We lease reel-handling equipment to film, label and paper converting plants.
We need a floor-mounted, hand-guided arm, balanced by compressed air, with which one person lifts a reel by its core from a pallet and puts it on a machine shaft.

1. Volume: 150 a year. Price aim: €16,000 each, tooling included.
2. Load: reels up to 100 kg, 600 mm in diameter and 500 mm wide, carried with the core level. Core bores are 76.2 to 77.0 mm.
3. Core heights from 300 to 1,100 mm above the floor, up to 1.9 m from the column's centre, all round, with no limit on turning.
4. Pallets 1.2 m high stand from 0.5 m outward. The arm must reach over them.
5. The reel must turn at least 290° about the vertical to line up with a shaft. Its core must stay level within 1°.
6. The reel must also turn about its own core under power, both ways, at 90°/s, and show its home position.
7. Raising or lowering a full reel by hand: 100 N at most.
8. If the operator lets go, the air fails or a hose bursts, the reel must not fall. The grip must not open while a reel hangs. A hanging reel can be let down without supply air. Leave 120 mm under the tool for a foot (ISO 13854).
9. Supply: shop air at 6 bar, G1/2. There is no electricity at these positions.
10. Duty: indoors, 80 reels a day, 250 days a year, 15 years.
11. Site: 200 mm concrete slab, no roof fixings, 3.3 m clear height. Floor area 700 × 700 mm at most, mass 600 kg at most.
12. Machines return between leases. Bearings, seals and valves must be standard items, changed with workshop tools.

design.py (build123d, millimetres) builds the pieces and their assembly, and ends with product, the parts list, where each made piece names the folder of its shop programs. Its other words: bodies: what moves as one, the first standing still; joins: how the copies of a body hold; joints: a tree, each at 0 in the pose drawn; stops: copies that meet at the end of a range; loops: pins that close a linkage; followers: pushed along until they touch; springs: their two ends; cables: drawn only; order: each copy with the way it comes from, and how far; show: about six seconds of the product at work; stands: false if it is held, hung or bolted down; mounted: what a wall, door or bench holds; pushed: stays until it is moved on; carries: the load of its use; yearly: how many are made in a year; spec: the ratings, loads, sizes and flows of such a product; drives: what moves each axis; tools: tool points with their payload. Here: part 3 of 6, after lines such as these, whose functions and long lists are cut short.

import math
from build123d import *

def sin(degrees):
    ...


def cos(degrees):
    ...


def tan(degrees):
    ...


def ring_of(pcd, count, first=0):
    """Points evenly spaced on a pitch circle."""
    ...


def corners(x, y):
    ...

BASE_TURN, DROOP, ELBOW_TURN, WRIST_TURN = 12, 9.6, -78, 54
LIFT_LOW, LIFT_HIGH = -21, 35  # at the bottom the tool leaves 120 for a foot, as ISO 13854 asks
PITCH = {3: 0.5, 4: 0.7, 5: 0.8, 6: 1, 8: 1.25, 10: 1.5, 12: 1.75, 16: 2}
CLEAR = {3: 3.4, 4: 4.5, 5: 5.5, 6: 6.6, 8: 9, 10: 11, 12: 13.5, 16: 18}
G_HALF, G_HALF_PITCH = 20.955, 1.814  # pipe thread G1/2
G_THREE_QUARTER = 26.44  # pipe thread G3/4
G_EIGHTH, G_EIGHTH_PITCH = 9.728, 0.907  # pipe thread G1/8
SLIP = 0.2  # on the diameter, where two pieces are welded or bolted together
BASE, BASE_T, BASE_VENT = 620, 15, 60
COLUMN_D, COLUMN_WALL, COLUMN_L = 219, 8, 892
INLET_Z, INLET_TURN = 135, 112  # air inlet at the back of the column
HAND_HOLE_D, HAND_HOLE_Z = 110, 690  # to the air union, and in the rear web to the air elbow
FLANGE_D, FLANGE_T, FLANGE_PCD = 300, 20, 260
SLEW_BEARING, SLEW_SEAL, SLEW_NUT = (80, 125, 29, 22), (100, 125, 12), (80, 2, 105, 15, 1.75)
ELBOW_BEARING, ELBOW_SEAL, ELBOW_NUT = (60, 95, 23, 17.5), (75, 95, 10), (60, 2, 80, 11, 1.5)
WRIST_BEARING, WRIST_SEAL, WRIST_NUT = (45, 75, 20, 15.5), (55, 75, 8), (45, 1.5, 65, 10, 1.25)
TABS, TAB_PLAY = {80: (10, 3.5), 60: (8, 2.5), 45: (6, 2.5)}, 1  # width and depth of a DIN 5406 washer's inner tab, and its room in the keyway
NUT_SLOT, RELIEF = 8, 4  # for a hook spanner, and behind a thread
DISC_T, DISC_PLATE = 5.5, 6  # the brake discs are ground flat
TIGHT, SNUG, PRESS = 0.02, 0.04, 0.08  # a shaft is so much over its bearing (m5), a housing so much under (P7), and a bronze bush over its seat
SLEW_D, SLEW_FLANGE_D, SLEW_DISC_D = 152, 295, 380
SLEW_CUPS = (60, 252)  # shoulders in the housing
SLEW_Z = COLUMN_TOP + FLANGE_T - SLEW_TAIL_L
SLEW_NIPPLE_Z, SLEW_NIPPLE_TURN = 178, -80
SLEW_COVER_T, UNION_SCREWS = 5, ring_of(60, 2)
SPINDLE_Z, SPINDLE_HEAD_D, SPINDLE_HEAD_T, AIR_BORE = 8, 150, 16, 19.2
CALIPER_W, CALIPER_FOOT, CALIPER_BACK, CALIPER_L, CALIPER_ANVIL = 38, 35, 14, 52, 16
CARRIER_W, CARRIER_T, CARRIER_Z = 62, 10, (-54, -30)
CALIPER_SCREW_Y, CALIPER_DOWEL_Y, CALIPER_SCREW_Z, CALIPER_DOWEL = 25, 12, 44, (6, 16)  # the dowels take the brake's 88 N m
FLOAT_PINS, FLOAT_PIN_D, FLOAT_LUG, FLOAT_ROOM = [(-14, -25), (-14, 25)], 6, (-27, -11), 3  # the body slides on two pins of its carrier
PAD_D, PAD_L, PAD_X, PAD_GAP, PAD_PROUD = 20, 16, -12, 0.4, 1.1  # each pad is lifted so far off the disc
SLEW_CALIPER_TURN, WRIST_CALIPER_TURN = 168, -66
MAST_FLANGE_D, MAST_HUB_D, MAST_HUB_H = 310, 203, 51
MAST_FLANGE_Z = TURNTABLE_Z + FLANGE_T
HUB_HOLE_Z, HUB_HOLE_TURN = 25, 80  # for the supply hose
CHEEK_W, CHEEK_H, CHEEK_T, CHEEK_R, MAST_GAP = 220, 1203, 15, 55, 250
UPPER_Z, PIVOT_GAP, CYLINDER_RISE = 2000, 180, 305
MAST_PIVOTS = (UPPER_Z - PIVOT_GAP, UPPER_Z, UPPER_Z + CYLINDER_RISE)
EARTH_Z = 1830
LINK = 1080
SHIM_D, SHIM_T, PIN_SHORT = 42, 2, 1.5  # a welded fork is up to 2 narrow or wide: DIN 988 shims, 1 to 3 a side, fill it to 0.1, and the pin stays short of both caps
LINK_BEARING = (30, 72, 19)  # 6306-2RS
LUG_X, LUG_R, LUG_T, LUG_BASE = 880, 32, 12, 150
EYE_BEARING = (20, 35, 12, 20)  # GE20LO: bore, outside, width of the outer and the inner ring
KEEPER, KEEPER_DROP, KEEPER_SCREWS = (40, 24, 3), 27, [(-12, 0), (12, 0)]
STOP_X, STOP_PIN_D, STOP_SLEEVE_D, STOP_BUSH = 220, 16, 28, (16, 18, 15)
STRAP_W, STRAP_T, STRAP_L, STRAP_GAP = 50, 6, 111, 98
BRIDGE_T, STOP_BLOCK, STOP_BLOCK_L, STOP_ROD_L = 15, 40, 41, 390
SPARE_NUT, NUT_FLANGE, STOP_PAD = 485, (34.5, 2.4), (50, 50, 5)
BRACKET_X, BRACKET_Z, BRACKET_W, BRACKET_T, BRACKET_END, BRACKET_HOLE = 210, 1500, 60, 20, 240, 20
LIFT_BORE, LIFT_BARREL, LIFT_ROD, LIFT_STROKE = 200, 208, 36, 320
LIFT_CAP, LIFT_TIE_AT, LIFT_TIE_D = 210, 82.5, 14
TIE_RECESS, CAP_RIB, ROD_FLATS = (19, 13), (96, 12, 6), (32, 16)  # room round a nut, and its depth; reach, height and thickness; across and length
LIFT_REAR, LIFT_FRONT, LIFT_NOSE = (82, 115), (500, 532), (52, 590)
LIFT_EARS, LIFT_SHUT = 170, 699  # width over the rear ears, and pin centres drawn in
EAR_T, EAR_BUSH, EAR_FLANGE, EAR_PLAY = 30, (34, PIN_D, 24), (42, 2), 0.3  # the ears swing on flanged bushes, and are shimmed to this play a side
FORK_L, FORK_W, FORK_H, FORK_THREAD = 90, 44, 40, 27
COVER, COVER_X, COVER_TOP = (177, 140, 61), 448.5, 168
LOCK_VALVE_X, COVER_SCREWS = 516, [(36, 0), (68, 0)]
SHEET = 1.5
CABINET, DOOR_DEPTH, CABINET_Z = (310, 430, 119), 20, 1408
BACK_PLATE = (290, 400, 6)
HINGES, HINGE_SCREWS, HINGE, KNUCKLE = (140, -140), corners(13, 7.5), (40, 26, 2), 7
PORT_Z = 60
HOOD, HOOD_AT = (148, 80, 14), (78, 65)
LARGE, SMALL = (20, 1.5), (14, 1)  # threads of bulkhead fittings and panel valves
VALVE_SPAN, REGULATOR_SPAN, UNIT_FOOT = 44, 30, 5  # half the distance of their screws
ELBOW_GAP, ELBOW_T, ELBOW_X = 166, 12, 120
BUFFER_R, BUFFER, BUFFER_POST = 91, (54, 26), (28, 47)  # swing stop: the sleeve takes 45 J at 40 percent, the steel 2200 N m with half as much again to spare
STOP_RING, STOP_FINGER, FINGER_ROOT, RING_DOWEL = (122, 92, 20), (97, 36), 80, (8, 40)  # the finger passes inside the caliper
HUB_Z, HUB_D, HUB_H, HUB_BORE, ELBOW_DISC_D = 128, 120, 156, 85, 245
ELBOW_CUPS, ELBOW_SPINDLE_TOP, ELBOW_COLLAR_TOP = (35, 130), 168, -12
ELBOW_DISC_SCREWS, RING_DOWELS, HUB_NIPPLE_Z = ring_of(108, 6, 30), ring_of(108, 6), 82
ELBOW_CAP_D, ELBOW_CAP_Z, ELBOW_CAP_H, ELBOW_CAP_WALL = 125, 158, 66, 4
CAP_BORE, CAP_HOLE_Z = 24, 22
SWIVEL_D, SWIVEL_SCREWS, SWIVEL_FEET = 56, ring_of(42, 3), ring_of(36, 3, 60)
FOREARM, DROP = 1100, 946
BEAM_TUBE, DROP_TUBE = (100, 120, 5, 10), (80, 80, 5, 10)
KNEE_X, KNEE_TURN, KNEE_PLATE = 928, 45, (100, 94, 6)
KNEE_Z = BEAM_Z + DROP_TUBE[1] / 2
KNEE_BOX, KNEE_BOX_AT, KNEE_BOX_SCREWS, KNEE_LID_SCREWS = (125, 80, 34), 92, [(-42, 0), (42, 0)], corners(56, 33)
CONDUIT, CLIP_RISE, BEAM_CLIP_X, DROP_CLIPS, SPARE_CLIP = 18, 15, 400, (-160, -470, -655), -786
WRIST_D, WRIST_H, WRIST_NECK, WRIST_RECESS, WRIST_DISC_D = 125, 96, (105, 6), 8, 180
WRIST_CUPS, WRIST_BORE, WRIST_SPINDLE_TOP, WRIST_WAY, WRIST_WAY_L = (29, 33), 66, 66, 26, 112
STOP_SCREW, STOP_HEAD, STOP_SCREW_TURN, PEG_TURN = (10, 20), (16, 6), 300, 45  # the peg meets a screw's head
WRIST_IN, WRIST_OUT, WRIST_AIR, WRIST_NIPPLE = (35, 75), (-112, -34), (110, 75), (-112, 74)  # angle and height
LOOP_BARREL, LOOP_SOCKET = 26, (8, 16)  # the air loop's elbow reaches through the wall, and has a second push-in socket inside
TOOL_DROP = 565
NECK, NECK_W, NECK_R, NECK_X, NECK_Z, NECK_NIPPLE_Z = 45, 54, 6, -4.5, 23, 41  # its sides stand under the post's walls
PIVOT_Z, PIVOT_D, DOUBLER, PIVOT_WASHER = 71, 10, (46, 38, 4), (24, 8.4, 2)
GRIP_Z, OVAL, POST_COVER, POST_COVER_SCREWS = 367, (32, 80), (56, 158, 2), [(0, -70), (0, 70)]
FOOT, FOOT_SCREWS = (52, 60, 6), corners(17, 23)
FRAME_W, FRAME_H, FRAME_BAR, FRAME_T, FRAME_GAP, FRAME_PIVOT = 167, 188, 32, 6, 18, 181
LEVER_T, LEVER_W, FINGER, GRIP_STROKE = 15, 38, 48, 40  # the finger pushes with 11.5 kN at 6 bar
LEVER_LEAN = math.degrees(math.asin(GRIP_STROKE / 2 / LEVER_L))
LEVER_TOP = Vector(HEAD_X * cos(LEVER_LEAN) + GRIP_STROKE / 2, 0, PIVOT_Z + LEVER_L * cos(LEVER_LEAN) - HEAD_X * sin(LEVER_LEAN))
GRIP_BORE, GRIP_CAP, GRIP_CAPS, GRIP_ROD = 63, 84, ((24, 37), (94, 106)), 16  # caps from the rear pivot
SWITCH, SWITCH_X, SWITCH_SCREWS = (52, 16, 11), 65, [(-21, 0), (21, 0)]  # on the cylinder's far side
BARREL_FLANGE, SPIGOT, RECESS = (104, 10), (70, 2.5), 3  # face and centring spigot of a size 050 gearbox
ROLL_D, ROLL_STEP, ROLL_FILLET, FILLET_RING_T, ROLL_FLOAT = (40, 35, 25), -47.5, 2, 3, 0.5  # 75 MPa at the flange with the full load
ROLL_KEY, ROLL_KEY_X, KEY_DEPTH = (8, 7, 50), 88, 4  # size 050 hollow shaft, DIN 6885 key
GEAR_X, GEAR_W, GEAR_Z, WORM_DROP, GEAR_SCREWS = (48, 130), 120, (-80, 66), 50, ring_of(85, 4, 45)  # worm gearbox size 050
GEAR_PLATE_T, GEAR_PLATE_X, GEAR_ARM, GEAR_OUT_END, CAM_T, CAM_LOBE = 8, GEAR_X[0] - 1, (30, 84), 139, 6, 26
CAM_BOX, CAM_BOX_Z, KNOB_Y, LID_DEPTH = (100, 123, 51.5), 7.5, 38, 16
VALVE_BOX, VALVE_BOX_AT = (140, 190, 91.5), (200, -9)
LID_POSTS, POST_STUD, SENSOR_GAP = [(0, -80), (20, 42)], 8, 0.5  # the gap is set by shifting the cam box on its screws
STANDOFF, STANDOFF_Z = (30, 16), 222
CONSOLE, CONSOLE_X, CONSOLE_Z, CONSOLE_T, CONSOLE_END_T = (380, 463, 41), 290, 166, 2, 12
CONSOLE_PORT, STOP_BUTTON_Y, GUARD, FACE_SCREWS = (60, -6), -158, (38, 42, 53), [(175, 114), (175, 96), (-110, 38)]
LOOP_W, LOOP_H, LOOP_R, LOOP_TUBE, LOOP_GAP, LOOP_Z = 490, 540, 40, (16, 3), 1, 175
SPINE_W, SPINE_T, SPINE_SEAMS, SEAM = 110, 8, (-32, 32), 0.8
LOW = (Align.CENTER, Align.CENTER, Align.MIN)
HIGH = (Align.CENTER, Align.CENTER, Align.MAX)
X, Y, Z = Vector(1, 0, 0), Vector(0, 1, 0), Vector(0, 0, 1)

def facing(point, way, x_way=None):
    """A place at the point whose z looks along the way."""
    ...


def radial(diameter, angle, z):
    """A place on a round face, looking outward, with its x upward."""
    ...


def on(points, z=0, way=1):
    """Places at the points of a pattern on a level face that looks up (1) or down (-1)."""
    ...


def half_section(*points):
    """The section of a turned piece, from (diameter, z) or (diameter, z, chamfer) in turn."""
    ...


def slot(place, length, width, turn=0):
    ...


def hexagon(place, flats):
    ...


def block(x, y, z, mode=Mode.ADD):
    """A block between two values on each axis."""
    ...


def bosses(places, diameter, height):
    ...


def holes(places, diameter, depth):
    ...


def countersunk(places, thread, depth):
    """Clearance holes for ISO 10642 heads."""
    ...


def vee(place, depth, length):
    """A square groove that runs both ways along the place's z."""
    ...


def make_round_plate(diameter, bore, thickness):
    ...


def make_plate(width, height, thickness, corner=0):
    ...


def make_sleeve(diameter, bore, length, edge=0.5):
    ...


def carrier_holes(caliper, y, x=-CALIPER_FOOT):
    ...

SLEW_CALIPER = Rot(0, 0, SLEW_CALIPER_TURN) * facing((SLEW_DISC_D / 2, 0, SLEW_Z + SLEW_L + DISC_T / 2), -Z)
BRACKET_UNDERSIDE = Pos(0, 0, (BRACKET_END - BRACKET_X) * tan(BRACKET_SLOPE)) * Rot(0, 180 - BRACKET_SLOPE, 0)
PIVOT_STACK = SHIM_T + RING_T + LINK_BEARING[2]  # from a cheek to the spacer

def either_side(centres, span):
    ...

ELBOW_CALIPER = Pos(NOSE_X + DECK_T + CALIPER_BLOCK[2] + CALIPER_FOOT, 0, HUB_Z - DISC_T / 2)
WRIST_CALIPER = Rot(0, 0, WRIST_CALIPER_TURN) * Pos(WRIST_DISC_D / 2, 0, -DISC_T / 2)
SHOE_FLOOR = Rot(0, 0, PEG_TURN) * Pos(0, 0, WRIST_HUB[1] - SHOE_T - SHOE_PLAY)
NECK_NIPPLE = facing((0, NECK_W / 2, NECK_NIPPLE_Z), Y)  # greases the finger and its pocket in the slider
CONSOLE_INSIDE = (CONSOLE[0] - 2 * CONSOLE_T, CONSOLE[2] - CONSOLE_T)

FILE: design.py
def make_spine():
    with BuildPart() as spine:
        add(make_plate(SPINE_W, LOOP_H - LOOP_TUBE[0], SPINE_T))
        countersunk(on([(x, y + STANDOFF_Z - LOOP_Z) for x, y in FOOT_SCREWS], SPINE_T), 6, SPINE_T)
        for y in SPINE_SEAMS:
            vee(facing((0, y + STANDOFF_Z - LOOP_Z, SPINE_T), X), SEAM, SPINE_W)
    return spine.part


# Standard fasteners

SOCKET_HEAD = {3: (5.5, 2.5), 4: (7, 3), 5: (8.5, 4), 6: (10, 5), 8: (13, 6), 10: (16, 8), 12: (18, 10)}  # head, key
HEXAGON = {4: (7, 3.2), 6: (10, 5.2), 8: (13, 6.8), 12: (18, 10.8), 16: (24, 14.8)}  # flats, height of the nut


def shank(thread, length):
    return half_section((0, 0), (thread, 0), (thread, -length, min(0.6 * PITCH[thread], 0.12 * thread)), (0, -length))


def make_socket_screw(thread, length):
    head, key = SOCKET_HEAD[thread]
    with BuildPart() as screw:
        revolve(shank(thread, length))
        revolve(half_section((0, 0), (head, 0), (head, thread, 0.1 * thread), (0, thread)))
        extrude(hexagon(Pos(0, 0, thread), key), -0.55 * thread, mode=Mode.SUBTRACT)
    return screw.part


def make_countersunk_screw(thread, length):
    with BuildPart() as screw:
        revolve(shank(thread, length))
        Cone(thread / 2, 1.12 * thread, 0.62 * thread, align=HIGH)
        extrude(hexagon(Pos(), round(0.63 * thread * 2) / 2), -0.45 * thread, mode=Mode.SUBTRACT)
    return screw.part


def make_button_screw(thread, length):
    with BuildPart() as screw:
        revolve(shank(thread, length))
        revolve(half_section((0, 0), (1.9 * thread, 0), (1.9 * thread, 0.1 * thread), (1.6 * thread, 0.35 * thread), (0.9 * thread, 0.55 * thread), (0, 0.55 * thread)))
        extrude(hexagon(Pos(0, 0, 0.55 * thread), 0.6 * thread), -0.35 * thread, mode=Mode.SUBTRACT)
    return screw.part


def make_tapping_screw():
    """Countersunk, with a flat end."""
    with BuildPart() as screw:
        revolve(half_section((0, -6.5), (2.9, -6.5, 0.5), (2.9, -1.7), (5.5, -0.4), (5.5, 0), (0, 0)))
    return screw.part


def make_nut(thread, flats=None, height=None, collar=0):
    flats, height = flats or HEXAGON[thread][0], height or HEXAGON[thread][1]
    with BuildPart() as nut:
        extrude(hexagon(Pos(), flats), height)
        revolve(half_section((0, 0), (1.16 * flats, 0, min(0.08 * flats, height / 4)), (1.16 * flats, height, min(0.08 * flats, height / 4)), (0, height)), mode=Mode.INTERSECT)
        if collar:
            revolve(half_section((0, height), (0.94 * flats, height), (0.94 * flats, height + collar, 0.35 * collar), (0, height + collar)))
        Hole(thread / 2)
    return nut.part


def make_flange_nut():
    with BuildPart() as nut:
        add(make_nut(16, collar=4.3))
        revolve(half_section((17, 0), (NUT_FLANGE[0], 0), NUT_FLANGE, (22, 2 * NUT_FLANGE[1]), (17, 2 * NUT_FLANGE[1])))
    return nut.part


def make_low_head_screw():
    with BuildPart() as screw:
        revolve(shank(*STOP_SCREW))
        revolve(half_section((0, 0), (STOP_HEAD[0], 0), (*STOP_HEAD, 0.5), (0, STOP_HEAD[1])))
        extrude(hexagon(Pos(0, 0, STOP_HEAD[1]), 7), -4.5, mode=Mode.SUBTRACT)
    return screw.part


def make_set_screw(thread, length):
    with BuildPart() as screw:
        revolve(shank(thread, length))
        extrude(hexagon(Pos(), thread / 2), -0.6 * thread, mode=Mode.SUBTRACT)
    return screw.part


def make_hexagon_bolt(thread, length):
    with BuildPart() as bolt:
        revolve(shank(thread, length))
        extrude(hexagon(Pos(), HEXAGON[thread][0]), 0.64 * thread)
    return bolt.part


def make_threaded_rod(thread, length):
    with BuildPart() as rod:
        revolve(shank(thread, length))
    return rod.part


def make_dowel(diameter, length):
    with BuildPart() as dowel:
        revolve(half_section((0, 0), (diameter, 0, 0.1 * diameter), (diameter, length, 0.1 * diameter), (0, length)))
    return dowel.part


def make_pull_dowel(diameter, length):
    """A puller screws into its end on z = 0."""
    with BuildPart() as dowel:
        add(make_dowel(diameter, length))
        holes([facing((0, 0, 0), -Z)], diameter / 2 + 1, 8)
    return dowel.part


def make_shoulder_screw(length):
    with BuildPart() as screw:
        revolve(half_section((0, 7), (16, 7, 0.8), (16, 0), (PIVOT_D - 0.02, 0), (PIVOT_D - 0.02, -length), (8, -length), (8, -length - 13, 0.8), (0, -length - 13)))
        extrude(hexagon(Pos(0, 0, 7), 5), -4, mode=Mode.SUBTRACT)
    return screw.part


def make_hex_standoff(length):
    with BuildPart() as post:
        extrude(hexagon(Pos(), 10), length)
        revolve(shank(6, POST_STUD))
        holes([Pos(0, 0, length)], 6, 16)
    return post.part


def make_key():
    with BuildPart() as key:
        extrude(slot(Pos(), ROLL_KEY[2], ROLL_KEY[0]), ROLL_KEY[1])
    return key.part


# Bearings, seals and their nuts

RACE = 15  # degrees from a cup's raceway to the axis


def make_cup(bore, outside, width, cup):
    """Its back lies on z = 0."""
    race = outside - 0.38 * (outside - bore)
    with BuildPart() as ring:
        revolve(half_section((race, 0), (outside, 0, 1), (outside, cup), (race + 2 * cup * tan(RACE), cup)))
    return ring.part


def make_cone(bore, outside, width, cup):
    """The inner ring with its rollers; its back lies on z = width."""
    race, roller = outside - 0.38 * (outside - bore), 0.18 * (outside - bore)
    inner = race - 2 * roller / cos(RACE) + 0.5
    rib = inner + 2 * cup * tan(RACE)
    with BuildPart() as ring:
        revolve(half_section((bore, 0.5), (inner + tan(RACE), 0.5), (rib, cup), (rib + roller, cup + 0.5), (rib + roller, width), (bore, width, 1)))
        with Locations(*[Rot(0, 0, turn) * Pos(race / 2, 0, 0) * Rot(0, RACE, 0) * Pos(-roller / 2 - 0.04, 0, 0.45 * cup) for turn in range(0, 360, 20)]):
            Cylinder(roller / 2, 0.75 * cup)
    return ring.part


def make_lip_seal(shaft, outside, width):
    """Its air side lies on z = 0."""
    with BuildPart() as seal:
        revolve(half_section((shaft + 4, 0), (outside, 0, 0.6), (outside, width, 0.6), (outside - 4, width), (outside - 4, 0.3 * width), (shaft + 6, 0.3 * width),
                             (shaft + 6, 0.9 * width), (shaft + 3, 0.9 * width), (shaft, 0.75 * width), (shaft, 0.7 * width), (shaft + 3.5, 0.3 * width)))
    return seal.part


def make_slotted_nut(thread, pitch, outside, height, washer):
    with BuildPart() as nut:
        revolve(half_section((thread, 0, 0.8), (outside, 0, 2), (outside, height, 0.5), (thread, height, 0.8)))
        with PolarLocations(outside / 2, 4):
            Box(6, NUT_SLOT, 2 * height, mode=Mode.SUBTRACT)
    return nut.part


def make_tab_washer(thread, pitch, outside, height, washer):
    """One tab lies in the spindle's keyway, and one is bent up into the nut."""
    width, depth = TABS[thread]
    with BuildPart() as ring:
        add(make_round_plate(outside - 4, thread + SLIP, washer))
        block((thread / 2 - depth, thread / 2 + 1), (-width / 2, width / 2), (0, washer))
        block((outside / 2 - 2.8, outside / 2 - 2.8 + washer), (-NUT_SLOT / 2 + 0.3, NUT_SLOT / 2 - 0.3), (0, washer + height / 2))
    return ring.part


BALL_D, BALL_PCD = 12.3, (LINK_BEARING[0] + LINK_BEARING[1]) / 2


def make_inner_ring():
    bore, _, width = LINK_BEARING
    with BuildPart() as ring:
        revolve(half_section((bore, 0, 1), (BALL_PCD - 7, 0), (BALL_PCD - 7, width), (bore, width, 1)))
        with Locations(*[Pos(x, y, width / 2) for x, y in ring_of(BALL_PCD, 8, 22.5)]):
            Sphere(BALL_D / 2)
    return ring.part


def make_outer_ring():
    """With both seals."""
    _, outside, width = LINK_BEARING
    lip, race = BALL_PCD - 6.9, BALL_PCD + BALL_D + 0.1
    with BuildPart() as ring:
        revolve(half_section((lip, 0.5), (BALL_PCD + 9, 0.5), (BALL_PCD + 9, 0), (outside, 0, 1), (outside, width, 1), (BALL_PCD + 9, width), (BALL_PCD + 9, width - 0.5), (lip, width - 0.5),
                             (lip, width - 2), (race, width - 2, 3), (race, 2, 3), (lip, 2)))
    return ring.part


def make_eye_ball():
    bore, outside, outer, inner = EYE_BEARING
    with BuildPart() as ball:
        Sphere(14.5)
        Box(outside, outside, 16, mode=Mode.INTERSECT)
        Cylinder(12.5, inner)
        Hole(bore / 2)
    return ball.part


def make_eye_ring():
    with BuildPart() as ring:
        Cylinder(EYE_BEARING[1] / 2, EYE_BEARING[2])
        Sphere(14.53, mode=Mode.SUBTRACT)
    return ring.part


def make_wrapped_bush(bore, outside, length, over=0):
    return make_sleeve(outside + over, bore + 0.03, length, 0.2)


def make_thrust_washer(bore, outside, width):
    return make_round_plate(outside, bore + SLIP, 1)


def make_thrust_cage(bore, outside, width):
    """The ring of needles in its cage, under the washer that turns."""
    with BuildPart() as cage:
        revolve(half_section((bore, 1.5), (bore + 3, 1.5), (bore + 3, 1.02), (outside - 3, 1.02), (outside - 3, 1.5), (outside, 1.5), (outside, width), (bore, width)))
    return cage.part


def make_buffer():
    """Stretched over its post."""
    return make_sleeve(BUFFER[0], BUFFER_POST[0] - 0.5, BUFFER[1], 1)


def make_stop_pad():
    with BuildPart() as pad:
        add(make_plate(*STOP_PAD, 3))
        Hole(BRACKET_HOLE / 2)
    return pad.part


def make_grease_nipple():
    with BuildPart() as nipple:
        revolve(shank(6, 5.5))
        extrude(hexagon(Pos(), 7), 3)
        revolve(half_section((0, 3), (4.5, 3), (4.5, 6), (6.5, 7.5), (6.5, 9), (3.5, 11), (0, 11)))
    return nipple.part


# Air cylinders, along x from the rear pivot; rods and forks about the front pin


def along_x(x, points=((0, 0),)):
    return [facing((x, y, z), X) for y, z in points]


def make_lift_caps():
    """Both caps with their tie rods, nuts and the rear ears."""
    ties, corner = corners(LIFT_TIE_AT, LIFT_TIE_AT), (LIFT_TIE_AT - TIE_RECESS[0], LIFT_CAP)
    front, seat = LIFT_FRONT[1], LIFT_FRONT[1] - TIE_RECESS[1]
    with BuildPart() as caps:
        for start, end in (LIFT_REAR, LIFT_FRONT):
            with BuildSketch(Plane.YZ.offset(start)) as face:
                Rectangle(LIFT_CAP, LIFT_CAP)
                chamfer(face.vertices(), 16)
            extrude(amount=end - start)
        for turn in range(0, 360, 90):
            with Locations(Rot(turn, 0, 0)):
                block((seat, front), corner, corner, Mode.SUBTRACT)
            with BuildSketch(Plane(Rot(turn, 0, 0))):
                Polygon((front, 0), (front + CAP_RIB[1], 0), (front + CAP_RIB[1], LIFT_NOSE[0] / 2), (front, CAP_RIB[0]), align=None)
            extrude(amount=CAP_RIB[2] / 2, both=True)
        bosses(along_x(LIFT_REAR[1], ties), LIFT_TIE_D, front - LIFT_REAR[1] + 4)
        for place in along_x(seat, ties):
            extrude(hexagon(place, 22), TIE_RECESS[1])
        with Locations(*along_x(LIFT_FRONT[1])):
            Cone(LIFT_NOSE[0], LIFT_NOSE[0] / 2 + 2, 14, align=LOW)
        bosses(along_x(LIFT_FRONT[1]), LIFT_NOSE[0], LIFT_NOSE[1] - LIFT_FRONT[1])
        for y in (-LIFT_EARS / 2, LIFT_EARS / 2 - EAR_T):
            with BuildSketch(Plane.XZ.offset(y)):
                Circle(32)
                Polygon((0, -32), (LIFT_REAR[0], -55), (LIFT_REAR[0], 55), (0, 32), align=None)
                Circle(EAR_BUSH[0] / 2, mode=Mode.SUBTRACT)
            extrude(amount=EAR_T)
        holes(along_x(LIFT_NOSE[1]), LIFT_ROD + 0.1, LIFT_NOSE[1] - LIFT_FRONT[0])
        holes([Pos(x, 0, LIFT_CAP / 2) for x in (sum(LIFT_REAR) / 2, LOCK_VALVE_X)], G_THREE_QUARTER, 16)
        for x, way in ((LIFT_REAR[1], 1), (LIFT_FRONT[0], -1)):  # passages from the ports
            block((x - way * 22, x), (-8, 8), (LIFT_BORE / 2 - 22, LIFT_CAP / 2 - 15), Mode.SUBTRACT)
        holes([facing((LOCK_VALVE_X, -LIFT_CAP / 2, -58), -Y)], 14, 8)  # cushion screw
    return caps.part


def make_lift_barrel():
    with BuildPart() as barrel:
        bosses(along_x(LIFT_REAR[1]), LIFT_BARREL, LIFT_FRONT[0] - LIFT_REAR[1])
        holes(along_x(LIFT_FRONT[0]), LIFT_BORE, LIFT_FRONT[0])
    return barrel.part


def make_lift_rod():
    piston, shoulder = LIFT_REAR[1] - LIFT_SHUT, -FORK_L - 16
    with BuildPart() as rod:
        bosses(along_x(piston), LIFT_BORE - 0.2, LIFT_FRONT[0] - LIFT_REAR[1] - LIFT_STROKE)  # piston
        bosses(along_x(piston), LIFT_ROD, shoulder - piston)
        for way in (-1, 1):
            block((shoulder - ROD_FLATS[1], shoulder), (way * ROD_FLATS[0] / 2, way * LIFT_ROD), (-LIFT_ROD, LIFT_ROD), Mode.SUBTRACT)
        bosses(along_x(piston), FORK_THREAD, -piston - FORK_L + 34)
    return rod.part


def make_fork(length, width, height, gap, depth, pin, thread):
    with BuildPart() as fork:
        with BuildSketch(Plane.XZ):
            Circle(height / 2)
            Rectangle(depth + 0.13 * length, height, align=(Align.MAX, Align.CENTER))
        extrude(amount=width / 2, both=True)
        extrude(hexagon(along_x(-length)[0], 0.92 * height), length - depth - 1)
        block((-depth, height), (-gap / 2, gap / 2), (-height, height), Mode.SUBTRACT)
        holes([facing((0, width / 2, 0), Y)], pin, width)
        holes([facing((-length, 0, 0), -X)], thread, length - depth)
    return fork.part


def make_fork_pin():
    with BuildPart() as pin:
        revolve(half_section((0, 4), (28, 4, 1), (28, 0), (19.98, 0), (19.98, -FORK_W - 0.2), (19, -FORK_W - 0.2), (19, -FORK_W - 1.5), (19.98, -FORK_W - 1.5), (19.98, -FORK_W - 4, 1), (0, -FORK_W - 4)))
    return pin.part


def make_circlip():
    with BuildPart() as clip:
        add(make_round_plate(25, 19, 1.2))
        block((0, 15), (-1, 1), (0, 1.2), Mode.SUBTRACT)
    return clip.part


GRIP_SHUT, GRIP_FORK = math.hypot(FRAME_PIVOT - LEVER_TOP.X, GRIP_Z - LEVER_TOP.Z), 30
GRIP_SEATS = [facing((sum(cap) / 2, 0, -GRIP_CAP / 2), -Z) for cap in GRIP_CAPS]  # closing and opening port
GRIP_LOCK_H, GRIP_BRANCH_H, GRIP_TAP = 40, 20, (14, 0, 10)  # heights of their fittings, and where the pilot tube leaves them
SWITCH_PLACE = facing((SWITCH_X, -GRIP_CAP / 2, 0), -Y)


def make_grip_cylinder():
    (rear, inner), (outer, front) = GRIP_CAPS
    with BuildPart() as body:
        for start, end in GRIP_CAPS:
            with BuildSketch(Plane.YZ.offset(start)) as face:
                Rectangle(GRIP_CAP, GRIP_CAP)
                chamfer(face.vertices(), 5)
            extrude(amount=end - start)
        bosses(along_x(inner), GRIP_BORE + 9, outer - inner)
        bosses(along_x(rear, corners(32, 32)), 8, front - rear)
        holes(along_x(front, corners(32, 32)) + [facing((rear, y, z), -X) for y, z in corners(32, 32)], 10, 6)  # sunk tie screws
        block((inner, outer), (-GRIP_CAP / 2, -GRIP_BORE / 2), (-SWITCH[1] / 2, SWITCH[1] / 2))  # rail for the switch
        holes([SWITCH_PLACE * place for place in on(SWITCH_SCREWS)], 3, 8)
        with BuildSketch(Plane.XZ):
            Circle(26)
            Rectangle(rear, 52, align=(Align.MIN, Align.CENTER))
            Circle(PIVOT_D / 2 + 0.02, mode=Mode.SUBTRACT)
        extrude(amount=FRAME_GAP / 2 - 0.2, both=True)
        holes(GRIP_SEATS, G_EIGHTH, 8)
        holes(along_x(outer), GRIP_BORE, outer - inner)
        holes(along_x(front), GRIP_ROD + 0.1, front - outer)
    return body.part


def make_grip_fitting(height):
    """Stands on a port, slim enough for the gap between the frame's plates; its 4 mm pilot tube leaves along x."""
    with BuildPart() as fitting:
        extrude(hexagon(Pos(), 14), 5)
        revolve(half_section((0, -7), (G_EIGHTH, -7, 0.8), (G_EIGHTH, 5), (13, 5), (13, height, 1), (0, height)))
        bosses([facing((0, 0, GRIP_TAP[2]), X)], 8, GRIP_TAP[0])
    return fitting.part


def make_piston_switch():
    """Its socket looks along -y."""
    with BuildPart() as switch:
        add(make_plate(*SWITCH, 1))
        bosses([facing((0, -SWITCH[1] / 2, SWITCH[2] / 2), -Y)], 10, 6)
        holes(on(SWITCH_SCREWS, SWITCH[2]), CLEAR[3], SWITCH[2])
    return switch.part


def make_grip_rod():
    (_, inner), (outer, _) = GRIP_CAPS
    with BuildPart() as rod:
        bosses(along_x(inner - GRIP_SHUT), GRIP_BORE - 0.2, outer - inner - GRIP_STROKE)  # piston
        bosses(along_x(inner - GRIP_SHUT), GRIP_ROD, GRIP_SHUT - inner - GRIP_FORK - 7)
        bosses(along_x(inner - GRIP_SHUT), 12, GRIP_SHUT - inner - GRIP_FORK + 13)
    return rod.part

# Brakes, swivels and the gear motor


def make_caliper_carrier():
    """Its foot, with two ears whose pins guide the caliper along the disc's axis."""
    face, top = CARRIER_T - CALIPER_FOOT, CARRIER_Z[1]
    with BuildPart() as carrier:
        block((-CALIPER_FOOT, face), (-CARRIER_W / 2, CARRIER_W / 2), CARRIER_Z)
        for x, y in FLOAT_PINS:
            block((face, x + FLOAT_PIN_D), (y - 5.5, y + 5.5), (top - 7, top))
        bosses(on(FLOAT_PINS, top), FLOAT_PIN_D, FLOAT_LUG[1] + FLOAT_ROOM - top)
        bosses(on(FLOAT_PINS, FLOAT_LUG[1] + FLOAT_ROOM), FLOAT_PIN_D + 3, 2)
        holes(carrier_holes(Pos(), CALIPER_SCREW_Y, face), CLEAR[6], CARRIER_T)
        holes(carrier_holes(Pos(), CALIPER_DOWEL_Y, face), CALIPER_DOWEL[0] + TIGHT, CARRIER_T)
    return carrier.part


def make_caliper():
    """About the rim of its disc, x outward. The fixed pad lies above the disc."""
    side, jaw, inner = (-CALIPER_W / 2, CALIPER_W / 2), DISC_T / 2 + PAD_GAP + PAD_PROUD, 2 * PAD_X
    with BuildPart() as caliper:
        block((inner, CALIPER_BACK), side, (-CALIPER_L, CALIPER_ANVIL))
        chamfer(caliper.edges().filter_by(Axis.Z), 1.5)
        block((inner - 1, 3), side, (-jaw, jaw), Mode.SUBTRACT)
        block((FLOAT_PINS[0][0] - 7, FLOAT_PINS[0][0] + 7), (-CARRIER_W / 2, CARRIER_W / 2), FLOAT_LUG)
        holes(on(FLOAT_PINS, FLOAT_LUG[1]), FLOAT_PIN_D + 0.1, FLOAT_LUG[1] - FLOAT_LUG[0])
        block((CALIPER_BACK - 1, CALIPER_BACK), side, (-27, -26), Mode.SUBTRACT)
        bosses([facing((PAD_X, 0, jaw), -Z)], PAD_D, PAD_PROUD)
        bosses([facing((-4, 0, -CALIPER_L), -Z)], 12, 8)  # air port
        holes([Pos(PAD_X, 0, -jaw)], PAD_D + 0.1, PAD_L - PAD_PROUD)
    return caliper.part


def make_brake_pad():
    with BuildPart() as pad:
        bosses([facing((PAD_X, 0, -DISC_T / 2 - PAD_GAP), -Z)], PAD_D, PAD_L)
    return pad.part


UNION_L, UNION_KEY = 62, 10


def make_union_body():
    """Hangs from z = 0; its inlet points down."""
    with BuildPart() as body:
        revolve(half_section((24.1, 0), (74, 0), (74, -5), (44, -5), (44, -UNION_L + 12, 3), (20, -UNION_L + 12), (20, -UNION_L), (12, -UNION_L), (12, -36), (24.1, -36)))
        holes(on(UNION_SCREWS), CLEAR[5], 5)
    return body.part


def make_union_rotor():
    """A key through the inlet screws it home, onto the sealing ring in its collar."""
    top = SLEW_COVER_T + SPINDLE_Z
    with BuildPart() as rotor:
        revolve(half_section((12, -35), (24, -35), (24, 1), (28, 1), (28, top), (G_HALF, top), (G_HALF, top + 12, 1), (12, top + 12)))
        bosses([Pos(0, 0, top)], 14, 12)
        extrude(hexagon(Pos(0, 0, top), UNION_KEY), 12, mode=Mode.SUBTRACT)
    return rotor.part


SWIVEL_H = ELBOW_CAP_Z + ELBOW_CAP_H - ELBOW_CAP_WALL - ELBOW_SPINDLE_TOP
SWIVEL_OUT = SWIVEL_H + ELBOW_CAP_WALL + 12


def make_swivel_body():
    with BuildPart() as body:
        Cylinder(SWIVEL_D / 2, SWIVEL_H, align=LOW)
        holes([Pos(0, 0, SWIVEL_H)], 26.1, SWIVEL_H - 6)
        holes(on(SWIVEL_FEET, SWIVEL_H), CLEAR[5], SWIVEL_H)
        holes(on(SWIVEL_FEET, SWIVEL_H), 9, SWIVEL_H - 8)
        holes(on(SWIVEL_SCREWS, SWIVEL_H), 4, 10)
    return body.part


def make_swivel_rotor():
    """Ends in the socket of the conduit."""
    with BuildPart() as rotor:
        revolve(half_section((0, 6.2), (26, 6.2), (26, SWIVEL_H - 0.2), (22, SWIVEL_H - 0.2), (22, SWIVEL_OUT + 11, 5), (0, SWIVEL_OUT + 11)))
    return rotor.part


def make_gearbox():
    """Along the tool's x: two side plates, a ribbed centre, the worm's barrel and the air motor behind."""
    (front, back), (low, high), middle = GEAR_X, GEAR_Z, sum(GEAR_X) / 2
    with BuildPart() as case:
        for x in (front, back - 14):
            with BuildSketch(Plane.YZ.offset(x)):
                with Locations((0, (low + high) / 2)):
                    RectangleRounded(GEAR_W, high - low, 8)
            extrude(amount=14)
        with BuildSketch(Plane.YZ.offset(front)) as centre:
            with Locations((0, -8)):
                Rectangle(GEAR_W - 10, high - low - 14)
            chamfer(centre.vertices().group_by(Axis.Y)[-1], 26)
        extrude(amount=back - front)
        with BuildSketch(*[Plane.YZ.offset(middle + x - 1.5) for x in (-15, -5, 5, 15)]):
            with Locations((0, 31)):
                RectangleRounded(GEAR_W - 8, 62, 12)
        extrude(amount=3)
        bosses([facing((middle, 1 - GEAR_W / 2, -WORM_DROP), Y)], 58, GEAR_W + 2)
        bosses([facing((middle, GEAR_W / 2 + 2, -WORM_DROP), Y)], 80, 7)
        bosses([facing((middle, GEAR_W / 2 + 9, -WORM_DROP), Y)], 64, 57)
        bosses([Pos(middle + x, 95, 26 - WORM_DROP) for x in (-13, 13)], 12, 14)  # motor ports
        holes([facing((x, -GEAR_W / 2, z), -Y) for x in (front + 7, back - 7) for z in (-58, -36, 52)], 7, 12)
        extrude(slot(facing((front + 5, -GEAR_W / 2, 6), -Y, Z), 16, 5), -3, mode=Mode.SUBTRACT)
        bosses([facing((front, 0, 0), -X)], SPIGOT[0] - 0.03, SPIGOT[1])
        holes(along_x(back), 40.1, back - front + SPIGOT[1])
        holes(along_x(back, GEAR_SCREWS) + [facing((front, y, z), -X) for y, z in GEAR_SCREWS], 8, 13)
        holes(along_x(back, [(KNOB_Y, 0)]), 6, 10)
    return case.part


def make_gear_output():
    with BuildPart() as output:
        revolve(half_section((ROLL_D[2], GEAR_X[0]), (40, GEAR_X[0]), (40, GEAR_OUT_END), (ROLL_D[2], GEAR_OUT_END)))
        block((0, ROLL_D[2] / 2 + 3.3), (-ROLL_KEY[0] / 2, ROLL_KEY[0] / 2), (GEAR_X[0], GEAR_OUT_END), Mode.SUBTRACT)
    return output.part


# Valves and fittings. Each stands on z = 0; its thread points down.


def make_bulkhead(thread, body, height, bore, length=9):
    with BuildPart() as fitting:
        extrude(hexagon(Pos(), thread + 4), 4)
        revolve(half_section((0, -length), (thread, -length, 0.8), (thread, 4), (body, 4), (body, height, 1.5), (0, height)))
        if bore:
            Hole(bore / 2)
    return fitting.part


CORES, CORE_D = ring_of(13, 9) + ring_of(5, 3), 3  # signal tubes in a conduit
ARM_CORES, ARM_AIR = [(6.3 * cos(turn), 6.3 * sin(turn)) for turn in range(-70, 71, 35)], (-3.5, 0)  # and in the multi-core


def make_multi_bulkhead(bore, cores, air=()):
    """Grips a sheath, and each of its tubes in a hole of the insert."""
    with BuildPart() as fitting:
        add(make_bulkhead(LARGE[0], 24, 22, 0))
        holes([Pos(0, 0, 22)], bore, 27)
        holes(on(cores), CORE_D, 9)
        if air:
            holes(on(air), 8, 9)
    return fitting.part


def make_vent_hood():
    """Its mouth looks along -x."""
    length, width, height = HOOD
    with BuildPart() as hood:
        for wall, mode in ((0, Mode.ADD), (1.5, Mode.SUBTRACT)):
            with BuildSketch(Plane.XZ):
                Polygon((-length / 2, wall), (length / 2 - wall, wall), (length / 2 - wall, 4 - wall), (-length / 2, height - wall), align=None)
            extrude(amount=width / 2 - wall, both=True, mode=mode)
        revolve(half_section((0, -9), (LARGE[0], -9, 0.8), (LARGE[0], 0), (0, 0)))
        holes([Pos(0, 0, 2)], 14, 11)
    return hood.part


def make_air_elbow(thread, body, rise, reach, length):
    """Its outlet looks along x."""
    with BuildPart() as elbow:
        revolve(half_section((0, -length), (thread, -length, 0.8), (thread, 0), (body, 0), (body, rise), (0, rise)))
        with Locations((0, 0, rise)):
            Sphere(body / 2 + 0.5)
        bosses([facing((0, 0, rise), X)], body - 1, reach)
        holes([facing((reach, 0, rise), X)], thread - 6, reach)
        holes([Pos(0, 0, rise + 2)], thread - 7, rise + length + 2)
    return elbow.part


def make_bulkhead_elbow():
    with BuildPart() as elbow:
        add(make_air_elbow(SMALL[0], 16, 14, 22, LOOP_BARREL))
        holes([facing((0, 0, -LOOP_BARREL), -Z)], *LOOP_SOCKET)
    return elbow.part


def make_panel_valve(head):
    """A small valve for a hole of 20; the head is the black operator."""
    with BuildPart() as valve:
        revolve(half_section((0, 0), (LARGE[0], 0), (LARGE[0], -14), (16, -14), (16, -22), (0, -22)))
        add(head)
    return valve.part


def make_push_button():
    with BuildPart() as head:
        revolve(half_section((0, 0), (25, 0), (25, 10, 1), (18, 10), (18, 14, 1), (0, 14)))
    return make_panel_valve(head.part)


def make_stop_button():
    with BuildPart() as head:
        revolve(half_section((0, 0), (26, 0), (26, 10), (18, 10), (18, 16), (30, 16), (30, 27, 5), (0, 27)))
    return make_panel_valve(head.part)


def make_turn_valve():
    with BuildPart() as head:
        revolve(half_section((0, 0), (26, 0), (26, 7, 1), (0, 7)))
        block((-12, 12), (-3, 3), (7, 18))
    return make_panel_valve(head.part)


def make_hand_lever():
    with BuildPart() as head:
        add(make_plate(26, 54, 6, 3))
        bosses(on([(0, -20), (0, 20)], 6), 7, 1.5)  # screw heads
        revolve(half_section((0, 6), (16, 6), (14, 16), (6, 18), (6, 34), (9, 38), (9, 54, 2), (0, 54)))
    return make_panel_valve(head.part)


def make_enable_bar():
    return make_panel_valve(make_plate(34, 165, 9, 4))


def make_gauge():
    with BuildPart() as gauge:
        revolve(half_section((0, 1.5), (30, 1.5), (31, 4), (38, 4, 1), (38, 0), (32, 0), (32, -20), (10, -20), (10, -28), (0, -28)))
        bosses([Pos(0, 0, 1.5)], 5, 1.5)
        with Locations(Rot(0, 0, 140)):
            block((0, 10.5), (-0.6, 0.6), (1.5, 2.5))  # pointer
        with Locations(*[Rot(0, 0, turn) for turn in range(-45, 226, 27)]):
            block((11, 14.5), (-0.4, 0.4), (1.2, 1.5), Mode.SUBTRACT)  # a tick for each bar
    return gauge.part


def make_latch():
    with BuildPart() as latch:
        add(make_plate(20, 28, 5, 2))
        revolve(shank(6, 12))
    return latch.part


def make_knob():
    with BuildPart() as knob:
        revolve(half_section((0, 0), (26, 0), (26, 9, 4), (0, 9)))
        revolve(shank(6, 12))
    return knob.part


def make_leaf(side, knuckles):
    """One leaf of a butt hinge whose pin runs along x."""
    length, width, thickness = HINGE
    with BuildPart() as leaf:
        block((-length / 2, length / 2), (side * (KNUCKLE / 2 + 0.2), side * width / 2), (0, thickness))
        for start, end in knuckles:
            block((start, end), (0, side * KNUCKLE), (0, thickness))
            bosses([facing((start, 0, KNUCKLE / 2), X)], KNUCKLE, end - start)
        with Locations(*on([(x, y) for x, y in HINGE_SCREWS if y * side > 0], thickness)):
            CounterSinkHole(3.3 / 2, 6.3 / 2, counter_sink_angle=90)
    return leaf.part


def make_fixed_leaf():
    with BuildPart() as leaf:
        add(make_leaf(-1, [(way * HINGE[0] / 3 - HINGE[0] / 6, way * HINGE[0] / 3 + HINGE[0] / 6) for way in (-1, 1)]))
        bosses([facing((-HINGE[0] / 2, 0, KNUCKLE / 2), X)], 3, HINGE[0])
    return leaf.part


def make_moving_leaf():
    with BuildPart() as leaf:
        add(make_leaf(1, [(0.1 - HINGE[0] / 6, HINGE[0] / 6 - 0.1)]))
        holes([facing((HINGE[0] / 2, 0, KNUCKLE / 2), X)], 3.06, HINGE[0])
    return leaf.part


def unit_foot(span, width):
    """The foot by which a valve is screwed down."""
    block((-span - 6, span + 6), (-width / 2, width / 2), (0, UNIT_FOOT))
    holes(on(either_side([(0, 0)], span), UNIT_FOOT), CLEAR[4], UNIT_FOOT)


# Push-in ports stand in a row on top. Each is made for its own tube, whose diameters are listed here
VALVE_PORT, PORT_ROW, RESERVOIR_PORTS = 42, 80, (-24, -8, 8, 24)
FILL_TUBES = (3, 4, 4)  # load signal, from the load regulator, to the reservoir
BLEED_TUBES = (3, 3, 4, 4)  # unload signal in and on, to the empty regulator, from the reservoir
HOLD_TUBES = (4, 4, 4)  # from the brake valve, cylinder pressure, to the reservoir
BRAKE_TUBES = (3, 6, 6, 6, 6, 4)  # free signal, in, four outlets
MANIFOLD_TUBES = (4, 4, 8, 6, 8, 4)
TAPPING_TUBES = (4, 4, 4, 6, 4, 4)
SET_DOWN_TUBES = (3, 3, 4)  # in, out, cylinder pressure
DELAY_TUBES = (4, 3, 3)  # in, out, signal
GUARD_TUBES = (6, 6)
TUBE_GUARD_TUBES = (6, 6, 4, 4)  # in, two outlets, cylinder pressure
RELAY_TUBES = (4, 6, 3)  # in, sensor, signal
WORK_TUBES = (3, 6, 6, 6, 3)
PILOT_A, OUT_A, AIR_IN, OUT_B, PILOT_B = range(len(WORK_TUBES))  # each pilot joins the inlet to the outlet beside it
BOX_TUBES = (6, 3, 8, 4, 6)


def port_x(tubes, k):
    return (k - (len(tubes) - 1) / 2) * min(16, (PORT_ROW - 10) / (len(tubes) - 1))


def make_air_valve(tubes):
    with BuildPart() as valve:
        unit_foot(VALVE_SPAN, 24)
        block((-24, 24), (-11, 11), (UNIT_FOOT, 34))
        block((-PORT_ROW / 2, PORT_ROW / 2), (-9, 9), (UNIT_FOOT, 30))
        for k, tube in enumerate(tubes):
            bosses([Pos(port_x(tubes, k), 0, 30)], tube + 5.5, VALVE_PORT - 30)
    return valve.part


def make_pilot_regulator():
    with BuildPart() as regulator:
        unit_foot(REGULATOR_SPAN, 40)
        block((-22, 22), (-20, 20), (UNIT_FOOT, 36))
        revolve(half_section((0, 36), (24, 36), (18, 62), (8, 62), (8, 70), (22, 70), (22, 84, 2), (0, 84)))
        bosses(on(either_side([(0, 13)], 16), 36), 10, VALVE_PORT - 36)
    return regulator.part


def make_amplifier():
    with BuildPart() as relay:
        unit_foot(VALVE_SPAN, 60)
        block((-32, 32), (-30, 30), (UNIT_FOOT, PORT_Z + 14))
        revolve(half_section((0, PORT_Z + 14), (70, PORT_Z + 14), (70, PORT_Z + 22), (30, PORT_Z + 34), (0, PORT_Z + 34)))
        bosses([facing((x, 30 * way, z), Y * way) for x, way, z in ((-22, 1, PORT_Z), (20, 1, PORT_Z), (20, -1, PORT_Z))], 19, 8)
        bosses([facing((32, 15, PORT_Z), X)], 10, 6)  # pilot
    return relay.part


def make_filter_regulator():
    """Shut-off valve on the right, knob and branch port above, bowl below."""
    with BuildPart() as unit:
        unit_foot(VALVE_SPAN, 44)
        block((-36, 36), (-22, 22), (UNIT_FOOT, PORT_Z + 24))
        bosses([facing((-12, 22, PORT_Z), Y)], 34, 34)
        bosses([facing((-12, -22, PORT_Z), -Y)], 42, 62)
        bosses([Pos(20, 0, PORT_Z + 24)], 28, 16)
        bosses([facing((22, 22, PORT_Z), Y)], 14, 6)
        bosses([facing((36 * way, 0, PORT_Z), X * way) for way in (-1, 1)], 18, 2)
    return unit.part


def make_reservoir():
    with BuildPart() as tank:
        unit_foot(VALVE_SPAN, 30)
        with Locations((0, 0, 30)):
            Cylinder(27, 72, rotation=(0, 90, 0))
        bosses(on([(x, 0) for x in RESERVOIR_PORTS], 54), 10, 10)
    return tank.part


LOCK_VALVE_H = COVER_TOP - SHEET - LIFT_CAP / 2
LOCK_VALVE_SCREWS = [(COVER_X + x - LOCK_VALVE_X, y) for x, y in COVER_SCREWS]


LOCK_INLET, LOCK_PORTS, FUSE_L = facing((-46, 0, 38), -X), [(-17, 14), (17, 14)], 48  # pilot port and cylinder tapping


def make_lock_valve():
    with BuildPart() as valve:
        block((-46, 16), (-25, 25), (0, LOCK_VALVE_H))
        revolve(half_section((0, 0), (G_THREE_QUARTER, 0), (G_THREE_QUARTER, -12, 1), (0, -12)))
        holes([LOCK_INLET], G_HALF, 14)
        bosses([facing((-46, y, z), -X) for y, z in LOCK_PORTS], 11.5, 8)
        holes(on(LOCK_VALVE_SCREWS, LOCK_VALVE_H), 5, 10)
    return valve.part


def make_breather():
    with BuildPart() as silencer:
        revolve(half_section((0, 27), (28, 27, 3), (28, 0), (G_THREE_QUARTER, 0), (G_THREE_QUARTER, -12, 1), (0, -12)))
        with Locations(facing((0, 0, 14), X)):
            Cone(12, 8, 95, align=LOW)
    return silencer.part


def make_knee_box():
    """A manifold box with a conduit socket at each end."""
    length, width, height = KNEE_BOX
    with BuildPart() as box:
        add(make_plate(length, width, height, 4))
        with BuildSketch(Plane.XY.offset(3)):
            RectangleRounded(length - 6, width - 6, 2)
            with Locations(*KNEE_LID_SCREWS):
                Rectangle(10, 10, mode=Mode.SUBTRACT)
        extrude(amount=height, mode=Mode.SUBTRACT)
        block((-26, 26), (-22, 22), (3, 22))
        bosses([Pos(0, 0, 22)], 16, 8)
        bosses([facing((way * length / 2, 0, height / 2 + 1), X * way) for way in (-1, 1)], 27, 16)
        holes(on(KNEE_BOX_SCREWS, 3), CLEAR[5], 3)
        holes(on(KNEE_LID_SCREWS, height), 3, 10)
    return box.part


def make_knee_lid():
    with BuildPart() as lid:
        add(make_plate(*KNEE_BOX[:2], 3, 4))
        holes(on(KNEE_LID_SCREWS, 3), CLEAR[3], 3)
    return lid.part


def make_conduit_clip():
    """The conduit runs along y."""
    with BuildPart() as clip:
        block((-18, 18), (-7, 7), (0, CLIP_RISE + 7))
        chamfer(clip.edges().filter_by(Axis.Y).group_by(Axis.Z)[-1], 6)
        holes([facing((0, 7, CLIP_RISE), Y)], CONDUIT + 0.4, 14)
        block((-6.5, 6.5), (-7, 7), (CLIP_RISE - CONDUIT / 2 - 0.3, 2 * CLIP_RISE), Mode.SUBTRACT)
        countersunk([Pos(0, 0, CLIP_RISE - CONDUIT / 2 - 0.3)], 5, CLIP_RISE)
    return clip.part


def make_hose_tie(hose):
    """A self-adhesive saddle; the hose runs along x."""
    with BuildPart() as tie:
        block((-7, 7), (-9, 9), (0, 2))
        bosses([facing((-2.5, 0, hose / 2 + 3), X)], hose + 4, 5)
        holes([facing((2.5, 0, hose / 2 + 3), X)], hose + 0.6, 5)
    return tie.part


def make_cable_tie(bore):
    """Drawn closed round hoses that run along z."""
    with BuildPart() as tie:
        Cylinder(bore / 2 + 1.3, 4.8)
        block((bore / 2, bore / 2 + 6), (-4, 4), (-3.8, 3.8))
        Hole(bore / 2)
    return tie.part


# Where the links stand

PEDESTAL = Rot(0, 0, BASE_TURN)
MAST = Pos()
SLEW = PEDESTAL * Pos(0, 0, SLEW_Z)
SPINDLE = Pos(0, 0, SLEW_Z)
UPPER = Pos(0, 0, UPPER_Z) * Rot(0, DROOP, 0)
LOWER = Pos(0, 0, UPPER_Z - PIVOT_GAP) * Rot(0, DROOP, 0)
ELBOW = Pos(LINK * cos(DROOP), 0, UPPER_Z - LINK * sin(DROOP))
ELBOW_AXIS = ELBOW * Pos(ELBOW_X, 0, HUB_Z)
FORE = ELBOW_AXIS * Rot(0, 0, ELBOW_TURN)
RING_FACE = FORE * Pos(0, 0, -DISC_T - STOP_RING[2])
KNEE = FORE * Pos(KNEE_X, 0, KNEE_Z) * Rot(0, KNEE_TURN, 0)
KNEE_BOX_PLACE = KNEE * Pos(KNEE_BOX_AT, 0, DROP_TUBE[1] / 2)
WRIST = FORE * Pos(FOREARM, 0, -DROP)
SWIVEL = WRIST * Rot(0, 0, WRIST_TURN)
SHOE = SWIVEL * SHOE_FLOOR
TOOL = SWIVEL * Pos(0, 0, -TOOL_DROP)
MANDREL = TOOL * facing((0, 0, 0), X)
LEVER = TOOL * Pos(0, 0, PIVOT_Z) * Rot(0, LEVER_LEAN, 0)
CABINET_PLACE = facing((0, -MAST_GAP / 2 - CHEEK_T, CABINET_Z), -Y)
UNITS = CABINET_PLACE * Pos(0, 0, SHEET + BACK_PLATE[2])
DOOR_FACE = CABINET_PLACE * Pos(0, 0, CABINET[2] + DOOR_DEPTH)
VALVE_BOX_PLACE = TOOL * facing((GEAR_PLATE_X, *VALVE_BOX_AT), X)
CAM_BOX_PLACE = TOOL * facing((GEAR_X[1], 0, CAM_BOX_Z), X)
CONSOLE_FACE = TOOL * facing((CONSOLE_X, 0, CONSOLE_Z), X)
CONSOLE_REAR = CONSOLE_FACE * Pos(0, 0, -CONSOLE[2] - CONSOLE_T)
CONSOLE_TOP = TOOL * Pos(CONSOLE_X - CONSOLE[2] + CONSOLE_INSIDE[1] / 2, STOP_BUTTON_Y, CONSOLE_Z + CONSOLE[1] / 2)
OVER = Rot(180, 0, 0)
UPRIGHT = Rot(90, 0, 0)  # a plate's y upward, its z toward -y


def at(place, x=0, y=0, z=0):
    return (place * Pos(x, y, z)).position


def way_of(place, way=Z):
    return at(place, *way) - at(place)


def aimed(start, end):
    """A place whose x looks from start to end, in the plane of the arm."""
    return Pos(start) * Rot(0, -math.degrees(math.atan2(end.Z - start.Z, end.X - start.X)), 0)


def stop_reach(lift, pad):
    """How far down the stop rod a nut's face meets the pad at that lift."""
    pin = Vector(STOP_X * cos(lift), 0, MAST_PIVOTS[0] + STOP_X * sin(lift))
    return (at(pad, z=STOP_PAD[2]) - pin).dot(way_of(pad)) / (BRACKET_MIDDLE - pin).normalized().dot(way_of(pad))


def both_sides(place, half):
    """Places on both ends of a pivot along y, looking outward."""
    return [place * facing((0, way * half, 0), Y * way) for way in (-1, 1)]


def pattern(place, points, z=0, way=1):
    return [place * point for point in on(points, z, way)]


def under(places, depth):
    """The far side of a wall, looking away from it."""
    return [place * Pos(0, 0, -depth) * OVER for place in places]


EYE = UPPER * Pos(LUG_X, 0, CYLINDER_RISE)
CYLINDER = aimed(Vector(0, 0, MAST_PIVOTS[2]), at(EYE))
CYLINDER_L = (at(EYE) - at(CYLINDER)).length
ROD = CYLINDER * Pos(CYLINDER_L, 0, 0)
STOP_PIN = LOWER * Pos(STOP_X, 0, 0)
BRACKET_MIDDLE = Vector(BRACKET_X, 0, BRACKET_Z + BRACKET_T / 2)
STOP = aimed(at(STOP_PIN), BRACKET_MIDDLE) * Rot(0, -90, 0)
STOP_PADS = [Pos(BRACKET_X, 0, BRACKET_Z + BRACKET_T), Pos(BRACKET_X, 0, BRACKET_Z) * BRACKET_UNDERSIDE]
STOP_NUTS = [STOP * Pos(0, 0, -stop_reach(LIFT_LOW, STOP_PADS[0])), STOP * Pos(0, 0, -stop_reach(LIFT_HIGH, STOP_PADS[1])) * OVER]
CLEVIS = STOP * Pos(0, 0, -STRAP_L - BRIDGE_T - STOP_BLOCK_L)
GRIP = TOOL * aimed(Vector(FRAME_PIVOT, 0, GRIP_Z), LEVER_TOP) * OVER
PISTON_SWITCH = GRIP * SWITCH_PLACE
GRIP_LOCK, GRIP_BRANCH = GRIP * GRIP_SEATS[0], GRIP * GRIP_SEATS[1] * Rot(0, 0, 180)
GRIP_EYE = GRIP * Pos(GRIP_SHUT, 0, 0)
MAST_PINS = [Pos(0, 0, z) for z in MAST_PIVOTS]
ELBOW_PINS = [ELBOW * Pos(0, 0, -PIVOT_GAP), ELBOW]
LINK_PIVOTS = [(place, MAST_GAP) for place in MAST_PINS[:2]] + [(place, ELBOW_GAP) for place in ELBOW_PINS]
LINK_BEARINGS = [side for place, gap in LINK_PIVOTS for side in both_sides(place, gap / 2 - PIVOT_STACK)]
SHIMS = [side for place, gap in [*LINK_PIVOTS, (MAST_PINS[2], MAST_GAP)] for side in both_sides(place, gap / 2 - SHIM_T)]
SLEW_BEARINGS = [Pos(0, 0, SLEW_CUPS[1]), Pos(0, 0, SLEW_CUPS[0]) * OVER]
ELBOW_BEARINGS = [Pos(0, 0, ELBOW_CUPS[0]) * OVER, Pos(0, 0, ELBOW_CUPS[1])]
WRIST_BEARINGS = [Pos(0, 0, WRIST_CUPS[0]) * OVER, Pos(0, 0, WRIST_CUPS[1])]
SLEW_WASHER = SPINDLE * SLEW_BEARINGS[1] * Pos(0, 0, SLEW_BEARING[2])
ELBOW_WASHER = ELBOW_AXIS * ELBOW_BEARINGS[1] * Pos(0, 0, ELBOW_BEARING[2])
WRIST_WASHER = SWIVEL * WRIST_BEARINGS[1] * Pos(0, 0, WRIST_BEARING[2]) * Rot(0, 0, WRIST_CALIPER_TURN)
CALIPERS = [SLEW_CALIPER, ELBOW * ELBOW_CALIPER, SWIVEL * WRIST_CALIPER]
PIN_CAPS = [*both_sides(MAST_PINS[1], MAST_GAP / 2 + CHEEK_T), *both_sides(MAST_PINS[2], MAST_GAP / 2 + CHEEK_T), *[side for place in ELBOW_PINS for side in both_sides(place, ELBOW_GAP / 2 + ELBOW_T)]]
LARGE_CAPS = both_sides(MAST_PINS[0], MAST_GAP / 2 + CHEEK_T)
STOP_CAPS = both_sides(STOP, STRAP_GAP / 2 + STRAP_T)
KEEPERS = both_sides(EYE * Pos(0, 0, -KEEPER_DROP), LUG_T / 2)
INLET = PEDESTAL * Pos(0, 0, BASE_T) * radial(COLUMN_D, INLET_TURN, INLET_Z)
HAND_HOLE = PEDESTAL * Pos(0, 0, BASE_T + HAND_HOLE_Z) * Rot(0, 0, INLET_TURN)
UNION = SLEW * Pos(0, 0, -SLEW_COVER_T)
SPINDLE_ELBOW = Pos(0, 0, MAST_FLANGE_Z + SPINDLE_HEAD_T) * Rot(0, 0, HUB_HOLE_TURN)
HUB_GLAND, CAP_GLAND = radial(MAST_HUB_D, HUB_HOLE_TURN, MAST_FLANGE_Z + FLANGE_T + HUB_HOLE_Z), ELBOW_AXIS * radial(ELBOW_CAP_D, 180, ELBOW_CAP_Z + CAP_HOLE_Z)
EARTH = facing((CHEEK_W / 2, -(MAST_GAP + CHEEK_T) / 2, EARTH_Z), X)  # for a lead that drains static charge
LOCK_VALVE = CYLINDER * Pos(LOCK_VALVE_X, 0, LIFT_CAP / 2)
CONDUIT_IN, CONDUIT_OUT = WRIST * radial(WRIST_D, *WRIST_IN), SWIVEL * radial(WRIST_D, *WRIST_OUT) * Rot(0, 0, 180)
LOOP_ELBOW = WRIST * radial(WRIST_D, *WRIST_AIR) * Rot(0, 0, 110)
NIPPLES = [SLEW * radial(SLEW_D, SLEW_NIPPLE_TURN, SLEW_NIPPLE_Z), FORE * radial(HUB_D, 120, HUB_NIPPLE_Z), WRIST * radial(WRIST_D, *WRIST_NIPPLE),
           TOOL * Pos(NECK_X, 0, 0) * NECK_NIPPLE]
